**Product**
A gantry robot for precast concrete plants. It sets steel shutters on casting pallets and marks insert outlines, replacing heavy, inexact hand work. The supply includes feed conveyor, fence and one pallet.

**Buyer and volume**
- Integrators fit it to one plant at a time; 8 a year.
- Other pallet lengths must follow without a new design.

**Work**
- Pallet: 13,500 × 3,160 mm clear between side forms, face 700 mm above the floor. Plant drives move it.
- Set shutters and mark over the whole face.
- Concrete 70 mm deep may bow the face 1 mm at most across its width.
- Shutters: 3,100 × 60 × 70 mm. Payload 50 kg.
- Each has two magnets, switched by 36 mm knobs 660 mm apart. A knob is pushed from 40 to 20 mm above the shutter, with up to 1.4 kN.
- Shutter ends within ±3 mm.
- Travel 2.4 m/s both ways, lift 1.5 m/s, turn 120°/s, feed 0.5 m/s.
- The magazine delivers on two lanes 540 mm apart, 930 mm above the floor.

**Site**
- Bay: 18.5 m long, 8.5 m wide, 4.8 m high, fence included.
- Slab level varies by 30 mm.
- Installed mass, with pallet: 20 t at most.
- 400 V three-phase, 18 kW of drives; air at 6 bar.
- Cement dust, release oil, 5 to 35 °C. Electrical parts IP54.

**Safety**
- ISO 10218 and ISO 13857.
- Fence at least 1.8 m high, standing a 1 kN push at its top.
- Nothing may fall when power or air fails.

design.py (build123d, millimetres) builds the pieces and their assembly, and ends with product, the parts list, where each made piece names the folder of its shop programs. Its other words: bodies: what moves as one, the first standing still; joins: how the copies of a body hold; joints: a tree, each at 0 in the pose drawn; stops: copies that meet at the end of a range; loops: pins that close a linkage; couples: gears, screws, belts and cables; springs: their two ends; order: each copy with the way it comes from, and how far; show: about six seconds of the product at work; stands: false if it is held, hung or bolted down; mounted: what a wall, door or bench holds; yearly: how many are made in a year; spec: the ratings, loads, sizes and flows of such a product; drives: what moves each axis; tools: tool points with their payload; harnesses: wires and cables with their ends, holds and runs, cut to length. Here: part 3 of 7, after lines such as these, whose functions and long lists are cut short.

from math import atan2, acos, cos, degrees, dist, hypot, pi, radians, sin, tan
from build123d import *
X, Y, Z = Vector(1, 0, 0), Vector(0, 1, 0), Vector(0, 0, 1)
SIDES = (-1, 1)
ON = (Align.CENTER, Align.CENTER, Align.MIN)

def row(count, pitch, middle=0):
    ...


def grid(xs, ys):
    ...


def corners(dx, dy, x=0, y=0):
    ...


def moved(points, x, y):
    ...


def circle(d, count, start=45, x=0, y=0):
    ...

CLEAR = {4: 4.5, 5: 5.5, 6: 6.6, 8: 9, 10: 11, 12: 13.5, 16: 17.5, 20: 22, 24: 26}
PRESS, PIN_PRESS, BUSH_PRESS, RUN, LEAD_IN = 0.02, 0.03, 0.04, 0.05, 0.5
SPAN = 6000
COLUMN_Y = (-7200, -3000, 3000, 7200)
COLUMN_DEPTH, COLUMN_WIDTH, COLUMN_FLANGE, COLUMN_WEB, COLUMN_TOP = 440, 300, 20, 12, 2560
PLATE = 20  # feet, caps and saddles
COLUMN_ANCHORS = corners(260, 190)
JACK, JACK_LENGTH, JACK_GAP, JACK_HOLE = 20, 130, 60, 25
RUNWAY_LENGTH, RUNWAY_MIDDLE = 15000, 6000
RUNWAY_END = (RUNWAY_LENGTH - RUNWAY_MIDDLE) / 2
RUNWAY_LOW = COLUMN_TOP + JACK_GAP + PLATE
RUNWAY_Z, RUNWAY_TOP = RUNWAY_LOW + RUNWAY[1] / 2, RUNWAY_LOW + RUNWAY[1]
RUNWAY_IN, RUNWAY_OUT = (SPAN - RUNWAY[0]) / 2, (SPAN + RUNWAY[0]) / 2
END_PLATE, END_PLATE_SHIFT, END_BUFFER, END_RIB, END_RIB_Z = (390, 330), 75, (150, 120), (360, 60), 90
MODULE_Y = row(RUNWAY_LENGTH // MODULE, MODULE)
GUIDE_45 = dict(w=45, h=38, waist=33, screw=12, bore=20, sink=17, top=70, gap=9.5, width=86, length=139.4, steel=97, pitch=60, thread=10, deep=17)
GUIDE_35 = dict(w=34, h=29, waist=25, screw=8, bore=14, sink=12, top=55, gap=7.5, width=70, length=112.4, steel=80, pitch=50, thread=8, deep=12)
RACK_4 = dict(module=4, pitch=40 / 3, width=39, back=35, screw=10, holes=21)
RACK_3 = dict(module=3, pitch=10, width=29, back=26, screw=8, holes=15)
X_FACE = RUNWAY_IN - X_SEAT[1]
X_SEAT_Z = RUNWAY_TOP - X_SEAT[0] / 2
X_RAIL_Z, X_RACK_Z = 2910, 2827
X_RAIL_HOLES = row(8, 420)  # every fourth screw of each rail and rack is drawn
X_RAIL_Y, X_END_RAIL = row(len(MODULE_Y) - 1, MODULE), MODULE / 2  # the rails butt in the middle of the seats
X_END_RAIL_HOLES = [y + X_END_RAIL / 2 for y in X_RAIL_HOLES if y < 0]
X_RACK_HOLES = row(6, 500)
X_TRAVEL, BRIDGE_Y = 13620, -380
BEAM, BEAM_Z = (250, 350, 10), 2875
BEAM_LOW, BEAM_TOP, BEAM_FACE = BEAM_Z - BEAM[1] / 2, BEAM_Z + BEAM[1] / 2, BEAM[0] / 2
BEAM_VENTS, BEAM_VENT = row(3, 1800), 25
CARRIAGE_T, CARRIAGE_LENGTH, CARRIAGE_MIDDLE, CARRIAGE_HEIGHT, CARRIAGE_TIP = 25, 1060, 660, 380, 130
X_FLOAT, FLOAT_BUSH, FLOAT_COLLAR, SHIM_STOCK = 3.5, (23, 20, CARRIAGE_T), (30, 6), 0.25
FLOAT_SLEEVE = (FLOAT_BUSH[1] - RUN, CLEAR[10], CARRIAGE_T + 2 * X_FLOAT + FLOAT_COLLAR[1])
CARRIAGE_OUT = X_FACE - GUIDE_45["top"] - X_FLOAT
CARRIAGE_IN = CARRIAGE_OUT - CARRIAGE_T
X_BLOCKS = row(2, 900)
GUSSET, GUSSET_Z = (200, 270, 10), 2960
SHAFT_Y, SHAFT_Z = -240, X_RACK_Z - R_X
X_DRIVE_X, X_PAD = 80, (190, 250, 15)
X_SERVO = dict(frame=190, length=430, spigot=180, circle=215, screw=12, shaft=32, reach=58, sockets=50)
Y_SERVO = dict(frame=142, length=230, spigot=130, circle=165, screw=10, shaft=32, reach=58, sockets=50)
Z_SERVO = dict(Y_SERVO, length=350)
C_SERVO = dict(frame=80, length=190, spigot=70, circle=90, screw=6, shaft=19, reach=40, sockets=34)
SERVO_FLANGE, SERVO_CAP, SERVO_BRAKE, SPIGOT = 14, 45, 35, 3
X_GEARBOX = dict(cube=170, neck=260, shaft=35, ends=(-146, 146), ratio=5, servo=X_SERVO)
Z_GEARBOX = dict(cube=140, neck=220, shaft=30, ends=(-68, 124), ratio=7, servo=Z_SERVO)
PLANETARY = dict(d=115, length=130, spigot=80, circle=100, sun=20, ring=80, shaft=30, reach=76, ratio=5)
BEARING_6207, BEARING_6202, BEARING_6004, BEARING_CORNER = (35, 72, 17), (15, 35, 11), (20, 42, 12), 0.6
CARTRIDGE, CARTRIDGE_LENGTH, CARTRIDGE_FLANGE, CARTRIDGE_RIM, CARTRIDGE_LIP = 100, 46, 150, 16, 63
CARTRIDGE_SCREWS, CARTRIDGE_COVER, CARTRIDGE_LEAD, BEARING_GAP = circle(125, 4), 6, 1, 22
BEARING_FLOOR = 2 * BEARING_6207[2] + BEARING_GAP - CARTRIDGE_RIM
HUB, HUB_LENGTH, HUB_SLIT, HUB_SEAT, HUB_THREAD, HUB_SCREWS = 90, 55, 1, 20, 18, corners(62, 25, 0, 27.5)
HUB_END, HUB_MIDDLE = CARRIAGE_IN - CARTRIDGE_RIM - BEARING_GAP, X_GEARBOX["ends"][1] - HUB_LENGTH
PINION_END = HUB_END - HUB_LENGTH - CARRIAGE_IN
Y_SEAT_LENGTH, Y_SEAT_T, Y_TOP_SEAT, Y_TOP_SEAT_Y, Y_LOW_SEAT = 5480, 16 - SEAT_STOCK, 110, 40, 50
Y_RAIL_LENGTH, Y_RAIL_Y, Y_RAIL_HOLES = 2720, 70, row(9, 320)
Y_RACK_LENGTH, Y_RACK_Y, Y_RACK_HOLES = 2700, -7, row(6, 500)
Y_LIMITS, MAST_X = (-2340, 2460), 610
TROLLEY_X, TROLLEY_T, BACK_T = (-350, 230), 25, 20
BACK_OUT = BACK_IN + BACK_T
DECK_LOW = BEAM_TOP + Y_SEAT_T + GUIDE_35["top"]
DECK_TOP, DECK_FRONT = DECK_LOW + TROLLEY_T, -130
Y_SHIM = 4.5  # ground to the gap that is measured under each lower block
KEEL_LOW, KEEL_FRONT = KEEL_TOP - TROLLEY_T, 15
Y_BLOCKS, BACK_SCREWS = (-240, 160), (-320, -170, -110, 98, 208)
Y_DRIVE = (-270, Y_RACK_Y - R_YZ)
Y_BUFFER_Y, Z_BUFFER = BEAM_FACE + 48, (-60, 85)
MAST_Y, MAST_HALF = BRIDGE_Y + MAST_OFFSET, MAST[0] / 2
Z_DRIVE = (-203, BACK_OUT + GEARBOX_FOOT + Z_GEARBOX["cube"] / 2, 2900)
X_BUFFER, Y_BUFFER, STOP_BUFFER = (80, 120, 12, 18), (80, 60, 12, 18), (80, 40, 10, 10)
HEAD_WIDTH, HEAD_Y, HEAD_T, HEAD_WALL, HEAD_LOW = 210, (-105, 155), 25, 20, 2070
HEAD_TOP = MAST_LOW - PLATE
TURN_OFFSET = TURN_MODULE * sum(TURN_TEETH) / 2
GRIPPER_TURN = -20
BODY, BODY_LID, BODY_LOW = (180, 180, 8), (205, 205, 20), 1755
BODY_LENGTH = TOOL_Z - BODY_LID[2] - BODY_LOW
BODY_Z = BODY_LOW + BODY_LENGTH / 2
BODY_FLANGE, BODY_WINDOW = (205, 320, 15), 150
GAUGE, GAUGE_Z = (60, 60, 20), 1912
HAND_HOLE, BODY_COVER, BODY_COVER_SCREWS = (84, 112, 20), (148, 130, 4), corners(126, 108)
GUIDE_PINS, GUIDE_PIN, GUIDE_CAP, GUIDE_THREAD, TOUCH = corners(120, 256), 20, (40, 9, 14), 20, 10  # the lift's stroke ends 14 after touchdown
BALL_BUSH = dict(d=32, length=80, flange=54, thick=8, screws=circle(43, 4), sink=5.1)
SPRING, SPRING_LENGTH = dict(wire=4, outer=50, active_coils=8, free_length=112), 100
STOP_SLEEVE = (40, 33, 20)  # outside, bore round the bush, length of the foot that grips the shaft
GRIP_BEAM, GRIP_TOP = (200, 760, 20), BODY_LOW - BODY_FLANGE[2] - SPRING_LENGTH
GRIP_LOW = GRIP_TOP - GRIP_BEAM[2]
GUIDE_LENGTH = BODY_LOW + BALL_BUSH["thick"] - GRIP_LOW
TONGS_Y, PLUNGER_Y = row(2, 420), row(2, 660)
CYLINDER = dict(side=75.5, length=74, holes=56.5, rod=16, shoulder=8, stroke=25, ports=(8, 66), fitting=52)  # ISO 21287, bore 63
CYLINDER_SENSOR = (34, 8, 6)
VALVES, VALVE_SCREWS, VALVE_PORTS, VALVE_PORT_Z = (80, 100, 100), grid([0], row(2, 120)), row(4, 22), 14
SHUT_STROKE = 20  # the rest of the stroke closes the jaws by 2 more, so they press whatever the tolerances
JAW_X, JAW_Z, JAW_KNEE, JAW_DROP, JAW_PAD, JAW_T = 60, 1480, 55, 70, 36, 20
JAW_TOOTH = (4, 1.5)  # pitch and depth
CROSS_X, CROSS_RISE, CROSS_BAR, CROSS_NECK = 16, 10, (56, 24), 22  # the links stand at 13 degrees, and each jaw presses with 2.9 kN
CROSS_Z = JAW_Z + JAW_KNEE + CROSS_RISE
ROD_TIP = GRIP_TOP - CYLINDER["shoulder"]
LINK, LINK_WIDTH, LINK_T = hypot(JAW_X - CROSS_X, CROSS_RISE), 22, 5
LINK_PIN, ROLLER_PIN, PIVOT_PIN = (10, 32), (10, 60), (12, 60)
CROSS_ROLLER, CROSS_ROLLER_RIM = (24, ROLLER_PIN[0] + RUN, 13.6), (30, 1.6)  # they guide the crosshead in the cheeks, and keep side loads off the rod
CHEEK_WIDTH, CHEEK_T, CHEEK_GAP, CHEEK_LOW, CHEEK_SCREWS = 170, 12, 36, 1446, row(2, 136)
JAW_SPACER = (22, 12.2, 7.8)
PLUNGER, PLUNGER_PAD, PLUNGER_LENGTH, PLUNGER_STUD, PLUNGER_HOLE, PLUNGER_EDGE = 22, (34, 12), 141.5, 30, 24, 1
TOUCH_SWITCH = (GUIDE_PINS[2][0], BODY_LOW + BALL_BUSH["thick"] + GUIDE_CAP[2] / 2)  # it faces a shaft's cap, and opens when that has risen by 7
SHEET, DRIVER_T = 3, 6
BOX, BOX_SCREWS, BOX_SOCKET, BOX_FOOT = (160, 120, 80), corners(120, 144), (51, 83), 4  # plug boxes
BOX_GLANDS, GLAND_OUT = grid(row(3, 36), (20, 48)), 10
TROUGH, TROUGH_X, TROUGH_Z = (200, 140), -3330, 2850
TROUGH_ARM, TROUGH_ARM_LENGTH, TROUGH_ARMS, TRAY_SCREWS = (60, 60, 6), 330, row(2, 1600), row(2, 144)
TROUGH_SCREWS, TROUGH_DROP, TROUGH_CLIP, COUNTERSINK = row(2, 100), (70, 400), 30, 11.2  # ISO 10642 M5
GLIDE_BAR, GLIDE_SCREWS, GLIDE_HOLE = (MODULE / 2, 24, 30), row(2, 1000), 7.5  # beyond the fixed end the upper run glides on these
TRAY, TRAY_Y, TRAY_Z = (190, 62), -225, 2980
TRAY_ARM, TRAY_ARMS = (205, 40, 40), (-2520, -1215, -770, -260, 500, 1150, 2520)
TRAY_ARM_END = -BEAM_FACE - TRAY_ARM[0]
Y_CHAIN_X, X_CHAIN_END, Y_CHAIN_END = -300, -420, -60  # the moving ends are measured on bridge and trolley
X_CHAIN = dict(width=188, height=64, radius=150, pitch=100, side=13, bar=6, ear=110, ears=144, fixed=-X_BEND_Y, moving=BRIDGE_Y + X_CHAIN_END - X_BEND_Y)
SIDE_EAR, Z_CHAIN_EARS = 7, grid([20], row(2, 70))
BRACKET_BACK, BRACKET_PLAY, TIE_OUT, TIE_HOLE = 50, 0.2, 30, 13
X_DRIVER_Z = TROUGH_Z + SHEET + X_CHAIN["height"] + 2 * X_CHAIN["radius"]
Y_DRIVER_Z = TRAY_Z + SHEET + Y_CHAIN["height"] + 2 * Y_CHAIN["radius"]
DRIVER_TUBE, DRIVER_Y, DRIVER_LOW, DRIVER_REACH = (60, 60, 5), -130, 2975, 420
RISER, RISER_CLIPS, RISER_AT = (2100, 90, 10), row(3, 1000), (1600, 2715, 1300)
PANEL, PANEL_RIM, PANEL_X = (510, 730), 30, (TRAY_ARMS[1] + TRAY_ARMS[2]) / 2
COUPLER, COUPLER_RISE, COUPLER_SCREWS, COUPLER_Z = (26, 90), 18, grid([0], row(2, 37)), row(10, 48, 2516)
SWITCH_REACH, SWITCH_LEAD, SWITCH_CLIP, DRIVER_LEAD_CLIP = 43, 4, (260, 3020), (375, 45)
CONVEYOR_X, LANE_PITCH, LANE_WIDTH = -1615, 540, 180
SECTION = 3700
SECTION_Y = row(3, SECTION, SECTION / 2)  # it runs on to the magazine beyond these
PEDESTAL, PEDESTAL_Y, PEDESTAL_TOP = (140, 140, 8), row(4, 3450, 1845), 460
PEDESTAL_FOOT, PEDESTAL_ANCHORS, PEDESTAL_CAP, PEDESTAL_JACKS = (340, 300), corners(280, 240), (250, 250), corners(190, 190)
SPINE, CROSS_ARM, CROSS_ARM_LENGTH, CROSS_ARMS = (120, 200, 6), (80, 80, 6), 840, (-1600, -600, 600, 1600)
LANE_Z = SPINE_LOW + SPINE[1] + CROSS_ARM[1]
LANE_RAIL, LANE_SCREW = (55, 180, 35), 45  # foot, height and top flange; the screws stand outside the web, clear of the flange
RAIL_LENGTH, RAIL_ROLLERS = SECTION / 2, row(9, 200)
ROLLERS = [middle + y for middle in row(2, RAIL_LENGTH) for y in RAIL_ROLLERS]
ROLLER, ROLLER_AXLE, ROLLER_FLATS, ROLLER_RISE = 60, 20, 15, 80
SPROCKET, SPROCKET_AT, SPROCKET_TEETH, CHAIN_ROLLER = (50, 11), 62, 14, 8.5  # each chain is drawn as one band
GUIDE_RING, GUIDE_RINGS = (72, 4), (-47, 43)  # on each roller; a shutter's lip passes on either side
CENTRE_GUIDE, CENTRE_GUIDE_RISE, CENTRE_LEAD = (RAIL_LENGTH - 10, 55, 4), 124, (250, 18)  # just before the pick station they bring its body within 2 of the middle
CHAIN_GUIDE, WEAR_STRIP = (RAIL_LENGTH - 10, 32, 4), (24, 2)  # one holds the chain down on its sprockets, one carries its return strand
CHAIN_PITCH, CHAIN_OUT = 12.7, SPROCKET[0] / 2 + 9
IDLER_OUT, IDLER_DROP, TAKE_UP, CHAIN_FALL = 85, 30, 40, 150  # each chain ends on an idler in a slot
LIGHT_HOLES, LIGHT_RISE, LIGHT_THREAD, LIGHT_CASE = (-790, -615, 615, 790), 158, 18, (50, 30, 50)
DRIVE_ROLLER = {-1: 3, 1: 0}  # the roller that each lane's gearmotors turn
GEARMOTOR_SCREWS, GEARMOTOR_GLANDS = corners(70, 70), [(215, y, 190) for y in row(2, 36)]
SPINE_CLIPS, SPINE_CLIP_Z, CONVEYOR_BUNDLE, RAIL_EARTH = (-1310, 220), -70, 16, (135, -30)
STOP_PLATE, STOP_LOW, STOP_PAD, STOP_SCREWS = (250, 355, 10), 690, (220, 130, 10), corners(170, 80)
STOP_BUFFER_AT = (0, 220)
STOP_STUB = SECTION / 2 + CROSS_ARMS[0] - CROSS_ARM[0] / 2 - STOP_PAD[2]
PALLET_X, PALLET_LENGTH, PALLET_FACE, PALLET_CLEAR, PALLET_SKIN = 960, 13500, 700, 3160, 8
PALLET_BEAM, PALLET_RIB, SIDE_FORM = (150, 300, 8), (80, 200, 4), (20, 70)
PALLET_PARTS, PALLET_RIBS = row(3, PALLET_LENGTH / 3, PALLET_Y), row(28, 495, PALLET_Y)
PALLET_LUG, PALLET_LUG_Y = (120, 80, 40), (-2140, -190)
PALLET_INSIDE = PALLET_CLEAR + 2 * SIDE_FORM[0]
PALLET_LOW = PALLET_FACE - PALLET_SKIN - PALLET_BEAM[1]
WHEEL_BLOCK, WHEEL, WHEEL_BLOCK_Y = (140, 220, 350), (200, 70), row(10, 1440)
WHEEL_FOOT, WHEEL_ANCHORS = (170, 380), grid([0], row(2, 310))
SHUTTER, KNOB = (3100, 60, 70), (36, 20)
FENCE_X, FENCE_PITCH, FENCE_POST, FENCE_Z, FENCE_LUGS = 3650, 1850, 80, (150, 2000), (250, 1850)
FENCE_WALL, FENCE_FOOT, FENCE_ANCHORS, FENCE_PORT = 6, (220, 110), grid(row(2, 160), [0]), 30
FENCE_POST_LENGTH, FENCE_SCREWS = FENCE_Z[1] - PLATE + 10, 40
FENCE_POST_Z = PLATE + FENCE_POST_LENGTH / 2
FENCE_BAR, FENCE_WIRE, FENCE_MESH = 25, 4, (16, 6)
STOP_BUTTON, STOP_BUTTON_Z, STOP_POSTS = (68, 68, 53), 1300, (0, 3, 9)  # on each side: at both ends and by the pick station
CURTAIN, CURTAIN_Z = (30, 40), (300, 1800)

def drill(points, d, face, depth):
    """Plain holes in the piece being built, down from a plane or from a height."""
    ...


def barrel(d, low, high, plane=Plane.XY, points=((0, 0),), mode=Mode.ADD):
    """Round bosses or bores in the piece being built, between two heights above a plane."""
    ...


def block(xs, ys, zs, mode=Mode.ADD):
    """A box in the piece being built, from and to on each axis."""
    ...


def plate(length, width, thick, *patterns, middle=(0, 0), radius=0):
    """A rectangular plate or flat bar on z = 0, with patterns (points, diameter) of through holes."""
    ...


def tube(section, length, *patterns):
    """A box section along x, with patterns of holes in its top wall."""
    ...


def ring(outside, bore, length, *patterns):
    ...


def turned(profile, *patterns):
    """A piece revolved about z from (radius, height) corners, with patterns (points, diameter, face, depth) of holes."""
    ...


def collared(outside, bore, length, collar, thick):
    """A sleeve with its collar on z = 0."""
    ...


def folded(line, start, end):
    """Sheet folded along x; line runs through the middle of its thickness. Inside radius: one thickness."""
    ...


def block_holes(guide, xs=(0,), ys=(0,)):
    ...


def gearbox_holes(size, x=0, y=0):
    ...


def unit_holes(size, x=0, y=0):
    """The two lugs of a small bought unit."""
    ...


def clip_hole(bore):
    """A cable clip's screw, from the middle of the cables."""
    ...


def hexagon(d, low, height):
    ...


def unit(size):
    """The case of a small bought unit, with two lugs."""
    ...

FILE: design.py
def make_gripper_body():
    """x points up; a hand reaches the valve terminal's plugs through the opening in its top wall."""
    with BuildPart() as part:
        add(tube(BODY, BODY_LENGTH, ([(GAUGE_Z - BODY_Z + y, x) for x, y in BODY_COVER_SCREWS], 6)))
        with BuildSketch(Plane.XY.offset(BODY[1] / 2)):
            with Locations((GAUGE_Z - BODY_Z, 0)):
                RectangleRounded(*HAND_HOLE)
        extrude(amount=-BODY[2], mode=Mode.SUBTRACT)
        drill([(TOUCH_SWITCH[1] - BODY_Z, TOUCH_SWITCH[0])], 12, BODY[2] - BODY[1] / 2, BODY[2])
    return part.part


def make_gripper_cover():
    return plate(*BODY_COVER, (BODY_COVER_SCREWS, CLEAR[6]), (unit_holes(GAUGE), 4), ([(0, 0)], 22), radius=6)


def make_gripper_flange():
    with BuildPart() as part:
        add(plate(*BODY_FLANGE, (GUIDE_PINS, BALL_BUSH["d"]), ([p for pin in GUIDE_PINS for p in moved(BALL_BUSH["screws"], *pin)], 5), radius=25))
        with BuildSketch():
            RectangleRounded(BODY_WINDOW, BODY_WINDOW, 15)
        extrude(amount=BODY_FLANGE[2], mode=Mode.SUBTRACT)
    return part.part


def make_guide_pin():
    with BuildPart() as part:
        barrel(GUIDE_PIN, 0, GUIDE_LENGTH)
        chamfer(part.edges().filter_by(GeomType.CIRCLE), 1)
        for face in (GUIDE_THREAD, GUIDE_LENGTH):
            drill([(0, 0)], 8, face, GUIDE_THREAD)
    return part.part


def make_guide_cap():
    return ring(*GUIDE_CAP)


def make_guide_bush():
    """It hangs from its flange, which lies on z = 0."""
    size = BALL_BUSH
    with BuildPart() as part:
        barrel(size["d"] - PRESS, size["thick"] - size["length"], 0)
        chamfer(part.edges().sort_by(Axis.Z)[0], 1)
        barrel(size["flange"], 0, size["thick"])
        drill([(0, 0)], GUIDE_PIN + RUN, size["thick"], size["length"])
        drill(size["screws"], CLEAR[5], size["thick"], size["thick"])
        drill(size["screws"], 9, size["thick"], size["sink"])
    return part.part


def make_touchdown_spring():
    return ring(SPRING["outer"], SPRING["outer"] - 2 * SPRING["wire"], SPRING_LENGTH)


def make_stop_sleeve():
    outside, bore, foot = STOP_SLEEVE
    grip, length = (GUIDE_PIN - BUSH_PRESS) / 2, SPRING_LENGTH - TOUCH
    return turned([(grip, 0), (outside / 2, 0), (outside / 2, length), (bore / 2, length), (bore / 2, foot), (grip, foot)])


def make_proximity_switch(reach):
    with BuildPart() as part:
        barrel(12, -reach, 18)
        with BuildSketch():
            RegularPolygon(8.5, 6, major_radius=False)
        extrude(amount=4)
    return part.part


def cylinder_holes(ys=(0,)):
    return [p for y in ys for p in corners(CYLINDER["holes"], CYLINDER["holes"], 0, y)]


def cheek_holes():
    return [p for y in TONGS_Y for p in grid(CHEEK_SCREWS, row(2, CHEEK_GAP + CHEEK_T, y))]


def make_gripper_beam():
    return plate(*GRIP_BEAM, (GUIDE_PINS, GUIDE_PIN - PIN_PRESS), (grid([0], TONGS_Y + PLUNGER_Y), 36), (cylinder_holes(TONGS_Y + PLUNGER_Y) + VALVE_SCREWS, 6),
                 (cheek_holes(), CLEAR[6]), radius=40)


def make_cylinder():
    """Its front face is z = 0 and the rod points down; the fittings stand on +x."""
    size = CYLINDER
    with BuildPart() as part:
        for low, length, side in ((0, 16, size["side"]), (16, size["length"] - 32, size["side"] - 1), (size["length"] - 16, 16, size["side"])):
            with BuildSketch(Plane.XY.offset(low)):
                RectangleRounded(side, side, 7.5)
            extrude(amount=length)
        barrel(12, 0, size["fitting"], Plane.YZ, grid([0], size["ports"]))
        barrel(63, 16, size["length"] - 16, mode=Mode.SUBTRACT)
        barrel(size["rod"] + 0.1, 0, 16, mode=Mode.SUBTRACT)
        drill(cylinder_holes(), 6.8, size["length"], size["length"])
    return part.part


def make_cylinder_rod():
    """Its tip is z = 0."""
    size = CYLINDER
    with BuildPart() as part:
        barrel(size["rod"], 0, size["shoulder"] + size["length"] - 16)
        barrel(62.9, size["shoulder"] + 16 + size["stroke"], size["shoulder"] + size["length"] - 16)
        barrel(10, 0, 16, mode=Mode.SUBTRACT)
    return part.part


def make_cylinder_sensor():
    return plate(*CYLINDER_SENSOR, radius=2)


def make_cheek():
    """y is measured up from the jaws' pivots; its lower edge lands on the shutter."""
    half, top, low = CHEEK_WIDTH / 2, GRIP_LOW - JAW_Z, CHEEK_LOW - JAW_Z
    with BuildPart() as part:
        with BuildSketch():
            Polygon((-half, top), (-half, -12), (22 - half, low), (half - 22, low), (half, -12), (half, top), align=None)
        extrude(amount=CHEEK_T)
        with BuildSketch():  # the crosshead's rollers run on the window's sides
            with Locations((0, CROSS_Z - JAW_Z + SHUT_STROKE - CYLINDER["stroke"] / 2)):
                RectangleRounded(2 * CROSS_X + CROSS_ROLLER[0] + 2 * RUN, CYLINDER["stroke"] + CROSS_ROLLER[0] + 6, 10)
        extrude(amount=CHEEK_T, mode=Mode.SUBTRACT)
        drill(grid(row(2, 2 * JAW_X), [0]), PIVOT_PIN[0] - PIN_PRESS, CHEEK_T, CHEEK_T)
        drill(grid([CHEEK_T / 2], CHEEK_SCREWS), 6, Plane.ZX.offset(top), 21)
    return part.part


def make_jaw():
    """Its pivot is the origin; x points away from the shutter. The teeth bite through the release oil."""
    pad, (pitch, depth) = SHUTTER[1] / 2 - JAW_X + 0.1, JAW_TOOTH
    teeth = [(pad + depth * (k % 2), JAW_PAD - JAW_DROP - k * pitch / 2) for k in range(2 * (JAW_PAD - 4) // pitch + 1)]
    with BuildPart() as part:
        with BuildSketch():
            with BuildLine():
                Polyline((-13, JAW_KNEE), (-18, 0), (-18, JAW_PAD - JAW_DROP + 15), *teeth, (pad + 4, -JAW_DROP), (-10, -JAW_DROP), (20, -10), (13, JAW_KNEE))
                ThreePointArc((13, JAW_KNEE), (0, JAW_KNEE + 13), (-13, JAW_KNEE))
            make_face()
        extrude(amount=JAW_T, dir=Z)
        drill([(0, 0)], PIVOT_PIN[0] + RUN, JAW_T, JAW_T)
        drill([(0, JAW_KNEE)], LINK_PIN[0] + RUN, JAW_T, JAW_T)
    return part.part


def make_pivot_spacer():
    return ring(*JAW_SPACER)


def make_toggle_link():
    with BuildPart() as part:
        with BuildSketch():
            SlotCenterToCenter(LINK, LINK_WIDTH)
        extrude(amount=LINK_T)
        drill(grid(row(2, LINK), [0]), LINK_PIN[0] - PIN_PRESS, LINK_T, LINK_T)
    return part.part


def make_crosshead():
    top = ROD_TIP - SHUT_STROKE - CROSS_Z
    with BuildPart() as part:
        with BuildSketch():
            RectangleRounded(*CROSS_BAR, 8)
            Rectangle(CROSS_NECK, top, align=(Align.CENTER, Align.MIN))
        extrude(amount=JAW_T)
        drill(grid(row(2, 2 * CROSS_X), [0]), LINK_PIN[0] + RUN, JAW_T, JAW_T)
        drill([(JAW_T / 2, 0)], CLEAR[10], Plane.ZX.offset(top), top + CROSS_BAR[1] / 2)
    return part.part


def make_crosshead_roller():
    return collared(*CROSS_ROLLER, *CROSS_ROLLER_RIM)


def make_plunger():
    pad, thick = PLUNGER_PAD[0] / 2, PLUNGER_PAD[1]
    return turned([(0, 0), (pad - PLUNGER_EDGE, 0), (pad, PLUNGER_EDGE), (pad, thick), (PLUNGER / 2, thick + pad - PLUNGER / 2),
                   (PLUNGER / 2, PLUNGER_LENGTH), (0, PLUNGER_LENGTH)], ([(0, 0)], 10, PLUNGER_LENGTH, PLUNGER_HOLE))


def make_valve_terminal():
    width, length, height = VALVES
    with BuildPart() as part:
        block(row(2, 30), row(2, length + 36), (0, 6))
        block(row(2, width), row(2, length), (0, 30))
        for y in VALVE_PORTS:  # four valve slices under the bus node
            block(row(2, width - 6), row(2, 19, y), (30, 70))
        block(row(2, width), row(2, length), (70, height))
        barrel(12, -width / 2 - 8, width / 2 + 8, Plane.YZ, grid(VALVE_PORTS, [VALVE_PORT_Z]))
        drill(VALVE_SCREWS, CLEAR[6], 6, 6)
    return part.part


def make_pressure_switch():
    return unit(GAUGE)

# ---------------------------------------------------------------- chains, boxes and couplings

def make_energy_chain(size, side_ears=False):
    """The fixed run starts at the origin and goes along +x; the moving run comes back at y = 2 x radius."""
    r, h, w, a, pitch = size["radius"], size["height"], size["width"], size["fixed"], size["pitch"]
    bend, inside, bar, ear = round(pi * r / pitch), w - 2 * size["side"], size["bar"], size["ear"]
    joints = [Location((a - k * pitch, 0)) for k in range(1, int((a - ear - 40) // pitch) + 1)]
    joints += [Location((a, r, 0), (0, 0, 180 * k / bend)) * Location((0, -r)) for k in range(bend + 1)]
    joints += [Location((a - k * pitch, 2 * r)) for k in range(1, int((size["moving"] - 50) // pitch) + 1)]
    with BuildPart() as part:
        for height, width, mode in ((h, w, Mode.ADD), (h - 2 * bar, inside, Mode.SUBTRACT)):
            with BuildSketch():
                with BuildLine():
                    Line((0, 0), (a, 0))
                    ThreePointArc((a, 0), (a + r, r), (a, 2 * r))
                    Line((a, 2 * r), (a - size["moving"], 2 * r))
                trace(line_width=height)
            extrude(amount=width / 2, both=True, mode=mode)
        with Locations(*joints):
            Box(0.55 * pitch, h + 20, inside, mode=Mode.SUBTRACT)  # open between the crossbars
            with Locations((0, 0, -w / 2), (0, 0, w / 2)):
                Box(pitch / 25, h + 20, bar, mode=Mode.SUBTRACT)  # joints of the side links
        if side_ears:
            block((5, 35), row(2, 90), (w / 2 - SIDE_EAR, w / 2))
            drill(Z_CHAIN_EARS, CLEAR[5], w / 2, SIDE_EAR)
        else:
            block(row(2, 30, ear), (-h / 2, bar - h / 2), row(2, size["ears"] + 20))
            block(row(2, 30, ear), (0, h), row(2, inside), Mode.SUBTRACT)
            drill(grid([ear], row(2, size["ears"])), CLEAR[6], Plane.XZ.offset(h / 2), bar)
        if "tongue" in size:  # for a cable tie
            block((-size["tongue"], 0), (-h / 2, bar - h / 2), row(2, 8))
    return part.part


def make_chain_bracket(size):
    """An angle along x with its foot on z = 0. The last link's pin, which pivots in its web, is left off"""
    length, web, thick = size["length"], size["web"], size["thick"]
    with BuildPart() as part:
        block(row(2, length), (0, size["foot"]), (0, thick))
        block(row(2, length), (0, thick), (0, web))
        if "tongue" in size:  # for a cable tie
            block((-length / 2 - size["tongue"], 0), (0, thick), row(2, 8, web - 15))
        drill(size["screws"], CLEAR[size["screw"]], thick, thick)
        drill([(0, 0.6 * web)], web / 4, Plane.XZ, thick)
    return part.part


def make_plug_box(hand=1):
    """Sockets in its floor, its +x end (the other hand: -x) and its +y side; glands opposite the last two."""
    length, width, height = BOX
    with BuildPart() as part:
        add(plate(length, width + 44, BOX_FOOT, (BOX_SCREWS, CLEAR[6]), radius=8))
        add(plate(length, width, height - 14, radius=8))
        with BuildSketch(Plane.XY.offset(height - 14)):  # lid
            RectangleRounded(length + 3, width + 3, 9)
        extrude(amount=14)
        block(row(2, BOX_SOCKET[0]), row(2, BOX_SOCKET[1]), (-DRIVER_T, 0))
        block(row(2, 2 * DRIVER_T, hand * length / 2), row(2, BOX_SOCKET[1]), row(2, 48, height / 2))
        block(row(2, BOX_SOCKET[1]), (0, width / 2 + DRIVER_T), row(2, 48, height / 2))
        barrel(22, *row(2, 2 * GLAND_OUT, -hand * length / 2), Plane.YZ, BOX_GLANDS)
        barrel(30, 0, width / 2 + GLAND_OUT, Plane.XZ, [(0, height / 2)])
    return part.part


def make_coupler():
    with BuildPart() as part:
        barrel(COUPLER[0], *row(2, COUPLER[1]), Plane.YZ, [(0, COUPLER_RISE)])
        block(row(2, 30), row(2, 28), (0, COUPLER_RISE + 15))
        add(plate(30, 46, 4, (COUPLER_SCREWS, CLEAR[4])))
    return part.part


# ---------------------------------------------------------------- conveyor

def make_pedestal_foot():
    return plate(*PEDESTAL_FOOT, PLATE, (PEDESTAL_ANCHORS, 22))


def make_pedestal():
    return tube(PEDESTAL, PEDESTAL_TOP - 2 * PLATE)


def make_pedestal_cap():
    return plate(*PEDESTAL_CAP, PLATE, (PEDESTAL_JACKS, JACK), ([(0, 0)], BEAM_VENT))


def make_spine_saddle():
    return plate(*PEDESTAL_CAP, PLATE, (PEDESTAL_JACKS, JACK_HOLE))


def make_spine():
    holes = [x - clip_hole(bore) for x, bore in zip(SPINE_CLIPS, (CONVEYOR_BUNDLE, SWITCH_LEAD))]
    with BuildPart() as part:
        add(tube(SPINE, SECTION))
        drill(grid(holes, [SPINE_CLIP_Z]), 6, Plane.XZ.offset(SPINE[0] / 2), SPINE[2])
        drill(grid([SPINE_CLIP_Z], holes), 6, Plane.ZX.offset(SPINE[0] / 2), SPINE[2])
    return part.part


def lane_screws():
    return [(x, 0) for lane in row(2, LANE_PITCH) for x in row(2, LANE_WIDTH + 2 * LANE_SCREW, lane)]


def make_cross_arm():
    return tube(CROSS_ARM, CROSS_ARM_LENGTH, (lane_screws(), 6))


def lane_rail_line():
    foot, height, top = LANE_RAIL
    return [(top, height - SHEET / 2), (-SHEET / 2, height - SHEET / 2), (-SHEET / 2, SHEET / 2), (foot, SHEET / 2)]


def make_lane_rail():
    """A channel with the outside of its web on y = 0. It has every hole and slot, and so fits every place."""
    with BuildPart() as part:
        add(folded(lane_rail_line(), *row(2, RAIL_LENGTH - 2)))
        drill([(s * (y - RAIL_LENGTH / 2), LANE_SCREW) for y in CROSS_ARMS[2:] for s in SIDES], 7.5, SHEET, SHEET)
        drill(grid(LIGHT_HOLES, [LIGHT_RISE]), LIGHT_THREAD + 0.5, Plane.XZ.offset(SHEET), SHEET)
        with BuildSketch(Plane.XZ):  # for the rollers' hexagon axles and the chains' idlers
            with Locations(*grid(RAIL_ROLLERS, [ROLLER_RISE])):
                RegularPolygon(ROLLER_AXLE / 2 + 0.15, 6, major_radius=False, rotation=90)
            with Locations(*grid(row(2, 2 * (RAIL_ROLLERS[-1] + IDLER_OUT)) + [-RAIL_ROLLERS[DRIVE_ROLLER[-1] - 1] - IDLER_OUT], [ROLLER_RISE - IDLER_DROP])):
                SlotCenterToCenter(TAKE_UP, CLEAR[12])
        extrude(amount=SHEET, mode=Mode.SUBTRACT)
    return part.part


def make_drive_rail():
    """A lane rail with the holes for the gearmotor of either lane."""
    with BuildPart() as part:
        add(make_lane_rail())
        drill([(x - s * RAIL_ROLLERS[k], ROLLER_RISE + y) for s, k in DRIVE_ROLLER.items() for x, y in GEARMOTOR_SCREWS], CLEAR[8], Plane.XZ.offset(SHEET), SHEET)
    return part.part


def make_chain_guide():
    return plate(*CHAIN_GUIDE)


def make_wear_strip():
    """It clips over the free edge of a chain guide, in that bar's own frame."""
    (length, width, thick), (cover, wall) = CHAIN_GUIDE, WEAR_STRIP
    with BuildPart() as part:
        block(row(2, length), (-width / 2 - wall, cover - width / 2 - wall), (-wall, thick + wall))
        block(row(2, length), row(2, width), (0, thick), Mode.SUBTRACT)
    return part.part


def make_centring_guide():
    """Welded to the rail's web along y = 0, with a lead-in at each end."""
    (length, width, thick), (lead, fall) = CENTRE_GUIDE, CENTRE_LEAD
    side = [(length / 2 - lead, -width), (length / 2, fall - width), (length / 2, 0)]
    with BuildPart() as part:
        with BuildSketch():
            Polygon(*side, *[(-x, y) for x, y in reversed(side)], align=None)
        extrude(amount=thick)
    return part.part


def sprocket():
    with BuildPart() as part:
        barrel(SPROCKET[0], SPROCKET_AT, SPROCKET_AT + SPROCKET[1])
        with BuildSketch(Plane.XY.offset(SPROCKET_AT + 2)):  # teeth
            Circle(SPROCKET[0] / 2 + 6)
            with PolarLocations((SPROCKET[0] + CHAIN_ROLLER) / 2 + 0.2, SPROCKET_TEETH):
                Circle(CHAIN_ROLLER / 2, mode=Mode.SUBTRACT)
        extrude(amount=SPROCKET[1] - 4)
    return part.part


def make_chain_idler():
    """Sprocket, ball bearing and stud are drawn as one"""
    with BuildPart() as part:
        add(sprocket())
        barrel(28, SPROCKET_AT - 3, LANE_WIDTH / 2 - SHEET)
        barrel(12, SPROCKET_AT, LANE_WIDTH / 2 + 16)
    return part.part


def make_light_barrier():
    with BuildPart() as part:
        add(plate(*LIGHT_CASE, radius=4))
        barrel(LIGHT_THREAD, -12, 0)
    return part.part


def make_sensor_nut():
    with BuildPart() as part:
        add(hexagon(16, 0, 5))
        Hole(LIGHT_THREAD / 2)
    return part.part


def roller_shell():
    """A roller's tube with its guide rings and sprocket, along z and centred in the lane."""
    inside = LANE_WIDTH / 2 - SHEET
    with BuildPart() as part:
        barrel(ROLLER, 3 - inside, SPROCKET_AT - 7)
        for z in GUIDE_RINGS:
            barrel(GUIDE_RING[0], z, z + GUIDE_RING[1])
        barrel(32, 1 - inside, inside - 6)
        add(sprocket())
    return part.part


def roller_axle(start):
    with BuildPart() as part:
        with BuildSketch(Plane.XY.offset(start)):
            RegularPolygon(ROLLER_AXLE / 2, 6, major_radius=False)
        extrude(amount=LANE_WIDTH / 2 + 5 - start)
    return part.part


def make_roller():
    """Tube, bearings and axle are drawn as one"""
    with BuildPart() as part:
        add(roller_shell())
        barrel(32, *row(2, LANE_WIDTH - 2 * SHEET - 0.6))
        add(roller_axle(-LANE_WIDTH / 2 - 5))
    return part.part


def make_drive_roller():
    with BuildPart() as part:
        add(roller_shell())
        with BuildSketch(Plane.XY.offset(-45)):  # two flats take the gearmotor's torque
            Circle(ROLLER_AXLE / 2)
            Rectangle(ROLLER_FLATS, ROLLER_AXLE, mode=Mode.INTERSECT)
        extrude(amount=-45, mode=Mode.SUBTRACT)
        barrel(ROLLER_AXLE + 0.1, 45, LANE_WIDTH / 2, mode=Mode.SUBTRACT)
    return part.part


def make_drive_roller_axle():
    inside = LANE_WIDTH / 2 - SHEET
    with BuildPart() as part:
        barrel(ROLLER_AXLE, 46, inside)
        add(roller_axle(inside - 1))
        barrel(32, inside - 5.8, inside)
    return part.part


def make_gearmotor():
    """Its flange is z = 0; the motor hangs along +x."""
    out = 105
    with BuildPart() as part:
        barrel(120, 0, 14)
        barrel(76, 14, 45)
        with BuildSketch(Plane.XY.offset(45)):
            RectangleRounded(120, 140, 18)
        extrude(amount=125)
        barrel(90, 55, 85, Plane.YZ, [(0, out)])
        with BuildSketch(Plane.YZ.offset(85)):  # the finned stator
            with Locations((0, out)):
                Circle(55)
                with PolarLocations(56, 16):
                    Rectangle(14, 4)
        extrude(amount=125)
        barrel(128, 210, 275, Plane.YZ, [(0, out)])  # fan cowl
        chamfer(part.edges().sort_by(Axis.X)[-1], 12)
        block((110, 200), row(2, 84), (out + 45, out + 105))  # terminal box
        barrel(22, 200, GEARMOTOR_GLANDS[0][0], Plane.YZ, [gland[1:] for gland in GEARMOTOR_GLANDS])
        barrel(ROLLER_AXLE + 0.1, 0, 150, mode=Mode.SUBTRACT)
        barrel(72, 90, 120, mode=Mode.SUBTRACT)
        barrel(8, 0, 14, points=GEARMOTOR_SCREWS, mode=Mode.SUBTRACT)
    return part.part


def make_gearmotor_shaft():
    with BuildPart() as part:
        barrel(ROLLER_AXLE, 45 - LANE_WIDTH / 2, 149)
        barrel(70, 90.1, 119.9)  # worm wheel
        for s in SIDES:
            block(row(2, 4, s * (ROLLER_FLATS / 2 + 2)), row(2, ROLLER_AXLE), (-LANE_WIDTH / 2, -1), Mode.SUBTRACT)
    return part.part


def chain_centres(lane, zone):
    """From the drive roller along the lane, round the idler and back on the return guide; y points down in the right lane and up in the left."""
    last = (SECTION + ROLLERS[-1] if zone else ROLLERS[DRIVE_ROLLER[lane] - 1] + SECTION * (DRIVE_ROLLER[lane] > 0)) - ROLLERS[DRIVE_ROLLER[lane]]
    return [(0, 0), (last, 0), (last + IDLER_OUT, lane * IDLER_DROP), (CHAIN_FALL, lane * IDLER_DROP)]


def make_roller_chain(lane, zone):
    """It wraps half of the drive roller's sprocket and pulls the upper strand. The rollers before the first drive run free."""
    with BuildPart() as part:
        for radius, margin, mode in ((CHAIN_OUT, 0, Mode.ADD), (SPROCKET[0] / 2 + 0.05, 0, Mode.SUBTRACT), (SPROCKET[0] / 2 + 6.5, 1.9, Mode.SUBTRACT)):
            with BuildSketch(Plane.XY.offset(SPROCKET_AT + margin)):  # the teeth run between its inner plates
                Polygon(*chain_centres(lane, zone)[::lane], align=None)
                offset(amount=radius)
            extrude(amount=SPROCKET[1] - 2 * margin, mode=mode)
    return part.part


def make_stop_stub():
    return tube(CROSS_ARM, STOP_STUB)


def make_stop_pad():
    return plate(*STOP_PAD, (STOP_SCREWS, 8))


def make_stop_plate():
    return plate(*STOP_PLATE, (STOP_SCREWS, CLEAR[8]), ([STOP_BUFFER_AT], STOP_BUFFER[2]), middle=(0, (STOP_PLATE[1] - STOP_PAD[1]) / 2), radius=6)


# ---------------------------------------------------------------- pallet, shutters and fence

def make_pallet_skin():
    return plate(PALLET_LENGTH, PALLET_INSIDE + 50, PALLET_SKIN)


def make_pallet_beam():
    return tube(PALLET_BEAM, PALLET_LENGTH / len(PALLET_PARTS))


def make_pallet_lug():
    return plate(*PALLET_LUG)


def make_pallet_rib():
    return tube(PALLET_RIB, PALLET_INSIDE)


def make_side_form():
    return plate(PALLET_LENGTH / len(PALLET_PARTS), *SIDE_FORM)


def make_wheel_foot():
    return plate(*WHEEL_FOOT, PLATE, (WHEEL_ANCHORS, 22))


def make_wheel_block():
    width, length, height = WHEEL_BLOCK
    with BuildPart() as part:
        with BuildSketch(Plane.XY.offset(PLATE)):
            RectangleRounded(width, length, 10)
        extrude(amount=height - PLATE)
        block(row(2, WHEEL[1] + 0.2), row(2, length - 12), (PALLET_LOW - WHEEL[0] - 5, height), Mode.SUBTRACT)
        barrel(40, *row(2, width + 10), Plane.YZ, [(0, PALLET_LOW - WHEEL[0] / 2)])
    return part.part


def make_pallet_wheel():
    return ring(WHEEL[0], 40, WHEEL[1])


def make_shutter():
    """A folded channel with a chamfer lip, end bulkheads and two magnets."""
    length, width, height = SHUTTER
    side = (width - SHEET) / 2
    with BuildPart() as part:
        add(folded([(-side, 0), (-side, height - SHEET / 2), (side, height - SHEET / 2), (side, 10), (side + 11, -1)], -length / 2, length / 2))
        block(row(2, length), row(2, 2 * width), (-5, 0), Mode.SUBTRACT)
        for x in row(2, length - 30):
            block(row(2, 5, x), row(2, 2 * side), (18, height - 2))
        for x in PLUNGER_Y:
            block(row(2, 260, x), row(2, 54), (0, 50))
        barrel(18, 50, height + KNOB[1], points=grid(PLUNGER_Y, [0]))
        barrel(KNOB[0], height + KNOB[1] - 9, height + KNOB[1], points=grid(PLUNGER_Y, [0]))
    return part.part


def make_fence_foot():
    return plate(*FENCE_FOOT, PLATE, (FENCE_ANCHORS, 22), ([(0, 0)], FENCE_PORT), radius=12)


def make_fence_post():
    """The panels lie on its top wall; the opposite wall takes a stop station, whose cable runs down inside."""
    station, face = STOP_BUTTON_Z - FENCE_POST_Z, FENCE_WALL - FENCE_POST / 2
    with BuildPart() as part:
        add(tube((FENCE_POST, FENCE_POST, FENCE_WALL), FENCE_POST_LENGTH, (grid([z - FENCE_POST_Z for z in FENCE_LUGS], row(2, FENCE_SCREWS)), 6)))
        drill([(station + y, x) for x, y in unit_holes(STOP_BUTTON)], 4, face, FENCE_WALL)
        drill([(station, 0)], FENCE_PORT, face, FENCE_WALL)
    return part.part


def make_tube_plug(side, wall):
    with BuildPart() as part:
        add(plate(side, side, 5, radius=2 * wall))
        with BuildSketch():
            RectangleRounded(side - 2 * wall, side - 2 * wall, wall)
            Rectangle(side - 4 * wall, side - 4 * wall, mode=Mode.SUBTRACT)
        extrude(amount=-18)
    return part.part


def make_fence_panel():
    """x along the fence, y the height above the floor."""
    width, height, middle = FENCE_PITCH - FENCE_POST - 10, FENCE_Z[1] - FENCE_Z[0], sum(FENCE_Z) / 2
    with BuildPart() as part:
        with BuildSketch():
            with Locations((0, middle)):
                Rectangle(width, height)
                with GridLocations((width - FENCE_BAR) / 2, 1, 2, 1):
                    Rectangle((width - 3 * FENCE_BAR) / 2, height - 2 * FENCE_BAR, mode=Mode.SUBTRACT)
        extrude(amount=-FENCE_BAR)
        with Locations((0, middle, -FENCE_BAR / 2)):
            with GridLocations(width / FENCE_MESH[0], 1, FENCE_MESH[0] - 1, 1):
                Box(FENCE_WIRE, height - FENCE_BAR, FENCE_WIRE)
            with GridLocations(1, height / FENCE_MESH[1], 1, FENCE_MESH[1] - 1):
                Box(width - FENCE_BAR, FENCE_WIRE, FENCE_WIRE)
        with Locations(*grid(row(2, FENCE_PITCH - 72), FENCE_LUGS)):
            Box(66, 40, 4, align=ON)
        drill(grid(row(2, FENCE_PITCH - FENCE_SCREWS), FENCE_LUGS), 7.5, 4, 4)
    return part.part


def make_light_curtain():
    """y is the height above the floor; it takes an end post's free pair of holes."""
    with BuildPart() as part:
        block(row(2, CURTAIN[0]), CURTAIN_Z, (0, CURTAIN[1]))
        fillet(part.edges().filter_by(Axis.Y).group_by(Axis.Z)[-1], 5)
        block(row(2, CURTAIN[0] - 6), (FENCE_LUGS[0] - 15, FENCE_LUGS[1] + 15), (0, 4))
        drill(grid([0], FENCE_LUGS), 7.5, 4, 4)
    return part.part


def make_stop_box():
    with BuildPart() as part:
        add(unit(STOP_BUTTON))
        barrel(12, -GLAND_OUT, 0)  # M12 socket
    return part.part


def make_stop_button():
    return turned([(0, 0), (14, 0), (14, 20), (20, 20), (20, 32), (14, 39), (0, 39)])


# ---------------------------------------------------------------- where the copies stand

def at(x, y, z, up=Z, along=None):
    """A place whose own z points along up, and its x along along."""
    if along is None:
        along = Y if abs(up.X) > 0.9 else X
    return Plane((x, y, z), x_dir=along, z_dir=up).location


def over(frames, points=((0, 0),), z=0, up=Z):
    """Points of each of these places, at a height in it."""
    return [frame * at(x, y, z, up) for frame in frames for x, y in points]


def rack_screws(racks, rack, holes):
    return over(racks, grid(holes, [-rack["holes"]]), rack["width"] - rack["screw"] - 1)


def gearbox_screws(frame, size):
    return [frame * at(x, -size["cube"] / 2, z, Y) for x, z in gearbox_holes(size)]


def end_link_screws(chains, size):
    return [chain * at(size["ear"], size["bar"] - size["height"] / 2, z, Y) for chain in chains for z in row(2, size["ears"])]


def chain_brackets(end, across):
    """On both sides of a chain's moving end, whose x points toward the bend."""
    return [end * at(BRACKET_BACK, s * (across / 2 + BRACKET_PLAY), 0, Z, s * X) for s in SIDES]


def rail_place(lane, side, y):
    return at(CONVEYOR_X + (lane * LANE_PITCH + side * LANE_WIDTH) / 2, y, LANE_Z, Z, -side * Y)


BRIDGE = at(0, BRIDGE_Y, 0)
TROLLEY = at(MAST_X, BRIDGE_Y, 0)
LIFT = at(MAST_X, MAST_Y, 0)
GRIPPER = LIFT * Rot(0, 0, GRIPPER_TURN)
TONGS = [GRIPPER * at(0, y, 0) for y in TONGS_Y]
COLUMNS = [at(s * SPAN / 2, y, 0) for s in SIDES for y in COLUMN_Y]
PEDESTALS = [at(CONVEYOR_X, y, 0) for y in PEDESTAL_Y]
CARTRIDGES = [BRIDGE * at(s * CARRIAGE_IN, SHAFT_Y, SHAFT_Z, s * X, Z) for s in SIDES]
X_GEARBOX_AT = BRIDGE * at(X_DRIVE_X, SHAFT_Y, SHAFT_Z, -Z)
Y_GEARBOX_AT = TROLLEY * at(*Y_DRIVE, DECK_TOP)
Z_GEARBOX_AT = TROLLEY * at(*Z_DRIVE)
PANEL_AT = BRIDGE * at(PANEL_X, TRAY_ARM_END - SHEET, 0, -Y)
X_CHAIN_AT = BRIDGE * at(TROUGH_X, X_CHAIN_END, X_DRIVER_Z, -Z, -Y)
Y_CHAIN_AT = TROLLEY * at(Y_CHAIN_END, TRAY_Y, Y_DRIVER_Z, -Z)
REDUCER_AT = LIFT * at(0, 0, HEAD_LOW)
SERVO_AT = {"X": X_GEARBOX_AT * at(0, 0, X_GEARBOX["neck"]), "Y": Y_GEARBOX_AT * at(0, 0, PLANETARY["length"], Z, Y),
            "Z": Z_GEARBOX_AT * at(0, 0, Z_GEARBOX["neck"], Z, Y), "C": LIFT * at(0, TURN_OFFSET, HEAD_TOP)}
SERVOS = {"X": X_SERVO, "Y": Y_SERVO, "Z": Z_SERVO, "C": C_SERVO}
LANE_X = {s: CONVEYOR_X + s * LANE_PITCH / 2 for s in SIDES}
DRIVEN = [(s, y + ROLLERS[DRIVE_ROLLER[s]]) for s in SIDES for y in SECTION_Y[:2]]
ROLLER_CHAINS = {"Left short roller chain": (-1, 0), "Left long roller chain": (-1, 1), "Short roller chain": (1, 0), "Long roller chain": (1, 1)}  # lane and zone
IDLE = [(s, y + r) for s in SIDES for y in SECTION_Y for r in ROLLERS if (s, y + r) not in DRIVEN]
RAILS = [(s, side, y + middle) for s in SIDES for side in (s, -s) for y in SECTION_Y for middle in row(2, RAIL_LENGTH)]
DRIVE_RAILS = [(s, s, y - RAIL_LENGTH / 2) for s in SIDES for y in SECTION_Y[:2]]
ROLLER_Z, CONVEYOR_END = LANE_Z + ROLLER_RISE, SECTION_Y[0] - SECTION / 2
PICK_Y = CONVEYOR_END + STOP_BUFFER[1] + SHUTTER[0] / 2 + 1
PALLET_BEAM_X = row(2, PALLET_INSIDE + PALLET_BEAM[0], PALLET_X)

place = {}

# Columns and runways
place["Column foot"] = COLUMNS
place["Column web"] = [c * at(0, -COLUMN_WEB / 2, COLUMN_TOP / 2, Y, Z) for c in COLUMNS]
place["Column flange"] = [c * at(s * (COLUMN_DEPTH / 2 - COLUMN_FLANGE), 0, COLUMN_TOP / 2, s * X, Z) for c in COLUMNS for s in SIDES]
place["Column cap"] = over(COLUMNS, z=COLUMN_TOP - PLATE)
place["Column anchor"] = over(COLUMNS, COLUMN_ANCHORS, PLATE)
place["Runway saddle"] = over(COLUMNS, z=RUNWAY_LOW - PLATE)
place["Runway middle"] = [at(s * SPAN / 2, 0, RUNWAY_Z, Z, -s * Y) for s in SIDES]
place["Runway end"] = [at(s * SPAN / 2, y, RUNWAY_Z, Z, Y) for s in SIDES for y in row(2, RUNWAY_MIDDLE + RUNWAY_END)]
place["Runway end plate"] = [at(s * (SPAN / 2 - END_PLATE_SHIFT), y - s * PLATE / 2, RUNWAY_Z, s * Y, -s * X) for s in SIDES for y in row(2, RUNWAY_LENGTH + PLATE)]
place["Runway end rib"] = [at(s * (SPAN / 2 - END_PLATE_SHIFT), y, RUNWAY_Z + END_RIB_Z - PLATE / 2)
                           for s in SIDES for y in row(2, RUNWAY_LENGTH + 2 * PLATE + END_RIB[1])]
place["X buffer"] = [at(s * (SPAN / 2 - END_PLATE_SHIFT - END_BUFFER[0]), e * RUNWAY_LENGTH / 2, RUNWAY_Z + END_BUFFER[1], -e * Y) for s in SIDES for e in SIDES]
place["X seat"] = [at(s * RUNWAY_IN, y, X_SEAT_Z, -s * X, s * Y) for s in SIDES for y in MODULE_Y]
place["X rail"] = [at(s * X_FACE, y, X_RAIL_Z, -s * X, s * Y) for s in SIDES for y in X_RAIL_Y]
place["X end rail"] = [at(s * X_FACE, e * (RUNWAY_LENGTH - X_END_RAIL) / 2, X_RAIL_Z, -s * X, e * Y) for s in SIDES for e in SIDES]
place["X rail screw"] = [screw for rail, holes in (("X rail", X_RAIL_HOLES), ("X end rail", X_END_RAIL_HOLES))
                         for screw in over(place[rail], grid(holes, [0]), GUIDE_45["h"] - GUIDE_45["sink"])]
place["X rack"] = [at(s * X_FACE, y, X_RACK_Z, -s * X, s * Y) for s in SIDES for y in MODULE_Y]
place["X rack screw"] = rack_screws(place["X rack"], RACK_4, X_RACK_HOLES)
place["Trough arm"] = [at(-RUNWAY_OUT - TROUGH_ARM_LENGTH / 2, y + a, TROUGH_Z - TROUGH_ARM[1] / 2) for y in MODULE_Y for a in TROUGH_ARMS]
place["Trough"] = [at(TROUGH_X, y, TROUGH_Z, Z, Y) for y in MODULE_Y]
place["Trough screw"] = over(place["Trough"], grid(TROUGH_ARMS, TROUGH_SCREWS), SHEET)
place["Glide bar"] = [at(TROUGH_X + s * (TROUGH[0] / 2 - SHEET), y, TROUGH_Z + SHEET + X_CHAIN["height"], Z, s * Y)
                      for y in row(len(MODULE_Y), GLIDE_BAR[0], RUNWAY_LENGTH / 4) for s in SIDES]
place["Glide bar screw"] = [bar * at(x, -SHEET, -GLIDE_BAR[2] / 2, -Y) for bar in place["Glide bar"] for x in GLIDE_SCREWS]
place["Cable riser"] = [at(-RUNWAY_OUT, *RISER_AT[:2], -X, Y), at(-(SPAN + COLUMN_DEPTH) / 2, COLUMN_Y[2], RISER_AT[2], -X, Z)]

# Bridge
place["X block"] = [BRIDGE * at(s * X_FACE, y, X_RAIL_Z, -s * X, s * Y) for s in SIDES for y in X_BLOCKS]
place["Bridge beam"] = [BRIDGE * at(0, 0, BEAM_Z, Y)]
place["Carriage plate"] = [BRIDGE * at(-CARRIAGE_OUT, 0, BEAM_Z, X)]
place["Floating carriage plate"] = [BRIDGE * at(CARRIAGE_IN, 0, BEAM_Z, X)]
place["Bridge gusset"] = [BRIDGE * at(s * CARRIAGE_IN, -BEAM_FACE, GUSSET_Z + (1 - s) * GUSSET[2] / 2, s * Z, -s * X) for s in SIDES]
place["Gearbox pad"] = [BRIDGE * at(X_DRIVE_X, -BEAM_FACE, SHAFT_Z, -Y)]
place["Y top seat"] = [BRIDGE * at(0, Y_TOP_SEAT_Y, BEAM_TOP)]
place["Y lower seat"] = [BRIDGE * at(0, Y_RAIL_Y, BEAM_LOW, -Z)]
place["Tray arm"] = [BRIDGE * at(x, TRAY_ARM_END, TRAY_Z - TRAY_ARM[2], Z, Y) for x in TRAY_ARMS]
place["Driver post"] = [BRIDGE * at(-CARRIAGE_OUT - DRIVER_TUBE[0] / 2, DRIVER_Y, (DRIVER_LOW + X_DRIVER_Z - DRIVER_TUBE[1]) / 2, -X, Z)]
place["Driver arm"] = [BRIDGE * at(-CARRIAGE_OUT - DRIVER_REACH / 2, DRIVER_Y, X_DRIVER_Z - DRIVER_TUBE[1] / 2)]
place["X driver plate"] = [BRIDGE * at(TROUGH_X, TRAY_Y, X_DRIVER_Z)]
place["X shim"] = over(place["X block"][:2], z=GUIDE_45["top"])
place["X block screw"] = over(place["X shim"], block_holes(GUIDE_45), X_FLOAT + CARRIAGE_T)
place["Float bush"] = over(place["X block"][2:], block_holes(GUIDE_45), GUIDE_45["top"] + X_FLOAT)
place["Float screw"] = over(place["Float bush"], z=FLOAT_SLEEVE[2] - X_FLOAT)
place["Float sleeve"] = over(place["Float screw"], up=-Z)
place["Y buffer"] = [BRIDGE * at(s * CARRIAGE_IN, Y_BUFFER_Y, BEAM_Z, -s * X) for s in SIDES]
place["Pinion housing"] = CARTRIDGES
place["X pinion"] = CARTRIDGES
place["Pinion key"] = over(CARTRIDGES, z=PINION_END + 5)
place["Pinion bearing inner ring"] = [c * at(0, 0, z) for c in CARTRIDGES for z in (BEARING_FLOOR - BEARING_6207[2], -CARTRIDGE_RIM)]
place["Pinion bearing outer ring"] = place["Pinion bearing inner ring"]
place["Inner spacer"] = over(CARTRIDGES, z=BEARING_6207[2] - CARTRIDGE_RIM)
place["Outer spacer"] = place["Inner spacer"]
place["Bearing cover"] = over(CARTRIDGES, z=-CARTRIDGE_RIM, up=-Z)
place["Cartridge screw"] = over(place["Bearing cover"], CARTRIDGE_SCREWS, CARTRIDGE_COVER)
place["X gearbox housing"] = [X_GEARBOX_AT]
place["X gearbox input"] = [X_GEARBOX_AT]
place["X gearbox output"] = [X_GEARBOX_AT]
place["X gearbox screw"] = gearbox_screws(X_GEARBOX_AT, X_GEARBOX)
place["Hub spacer"] = over(CARTRIDGES, z=HUB_END - CARRIAGE_IN)
place["Hub cap"] = [BRIDGE * at(x, SHAFT_Y, SHAFT_Z, way * X, Z) for s in SIDES for x, way in ((s * HUB_END, -s), (X_DRIVE_X + s * HUB_MIDDLE, s))]
place["Left line shaft"] = place["Hub cap"][:1]
place["Right line shaft"] = place["Hub cap"][2:3]

place["Coupling screw"] = [hub * at(-HUB_SEAT, y, z, -X) for hub in place["Hub cap"] for y, z in HUB_SCREWS]
place["X motor housing"] = [SERVO_AT["X"]]
place["X motor stator"] = [SERVO_AT["X"]]
place["X motor brake"] = [SERVO_AT["X"]]
place["X motor encoder"] = [SERVO_AT["X"]]
place["X motor rotor"] = [SERVO_AT["X"]]
place["X motor screw"] = over([SERVO_AT["X"]], circle(X_SERVO["circle"], 4), SERVO_FLANGE)
place["Y rail"] = [BRIDGE * at(x, Y_RAIL_Y, BEAM_Z + s * (BEAM[1] / 2 + Y_SEAT_T), s * Z) for s in SIDES for x in row(2, Y_RAIL_LENGTH)]
place["Y rail screw"] = over(place["Y rail"], grid(Y_RAIL_HOLES, [0]), GUIDE_35["h"] - GUIDE_35["sink"])
place["Y rack"] = [BRIDGE * at(x, Y_RACK_Y, BEAM_TOP + Y_SEAT_T, Z, -X) for x in row(2, Y_RACK_LENGTH)]
place["Y rack screw"] = rack_screws(place["Y rack"], RACK_3, Y_RACK_HOLES)
place["Feed tray"] = [BRIDGE * at(0, TRAY_Y, TRAY_Z)]
place["Chain tray"] = place["Feed tray"]
place["Tray screw"] = over(place["Feed tray"], grid(TRAY_ARMS, TRAY_SCREWS), SHEET)
place["Coupling plate"] = [BRIDGE * at(PANEL_X, TRAY_ARM_END - SHEET, 0, Y, Z)]
place["Coupling plate screw"] = over([PANEL_AT], [(x - PANEL_X, TRAY_Z - TRAY_ARM[2] / 2) for x in TRAY_ARMS[1:3]])
place["Plug coupler"] = over([PANEL_AT], grid([0], COUPLER_Z[:-1]))
place["Air coupler"] = over([PANEL_AT], [(0, COUPLER_Z[-1])])
place["Coupler screw"] = over(place["Plug coupler"] + place["Air coupler"], COUPLER_SCREWS, 4)

# Trolley
place["Y block"] = [TROLLEY * at(x, Y_RAIL_Y, BEAM_Z + s * (BEAM[1] / 2 + Y_SEAT_T), s * Z) for s in SIDES for x in Y_BLOCKS]
place["Trolley top plate"] = [TROLLEY * at(0, 0, DECK_LOW)]
place["Trolley bottom plate"] = [TROLLEY * at(0, 0, KEEL_LOW)]
place["Y block screw"] = over(place["Y block"][2:], block_holes(GUIDE_35), GUIDE_35["top"] + TROLLEY_T)
place["Y shim"] = over(place["Y block"][:2], z=GUIDE_35["top"])
place["Y shim screw"] = over(place["Y shim"], block_holes(GUIDE_35), Y_SHIM + TROLLEY_T)
place["Trolley back plate"] = [TROLLEY * at(0, BACK_OUT, 0, -Y)]
place["Back plate screw"] = over(place["Trolley back plate"], grid(BACK_SCREWS, (KEEL_LOW + TROLLEY_T / 2, DECK_LOW + TROLLEY_T / 2)), 0, -Z)
place["Y gearbox housing"] = [Y_GEARBOX_AT]
place["Y gearbox input"] = [Y_GEARBOX_AT]
place["Y gearbox output"] = [Y_GEARBOX_AT]
place["Y gearbox screw"] = over([Y_GEARBOX_AT], circle(PLANETARY["circle"], 4), -TROLLEY_T, -Z)
place["Y pinion"] = [TROLLEY * at(*Y_DRIVE, BEAM_TOP + Y_SEAT_T + 2)]
place["Y motor housing"] = [SERVO_AT["Y"]]
place["Y motor stator"] = [SERVO_AT["Y"]]
place["Y motor brake"] = [SERVO_AT["Y"]]
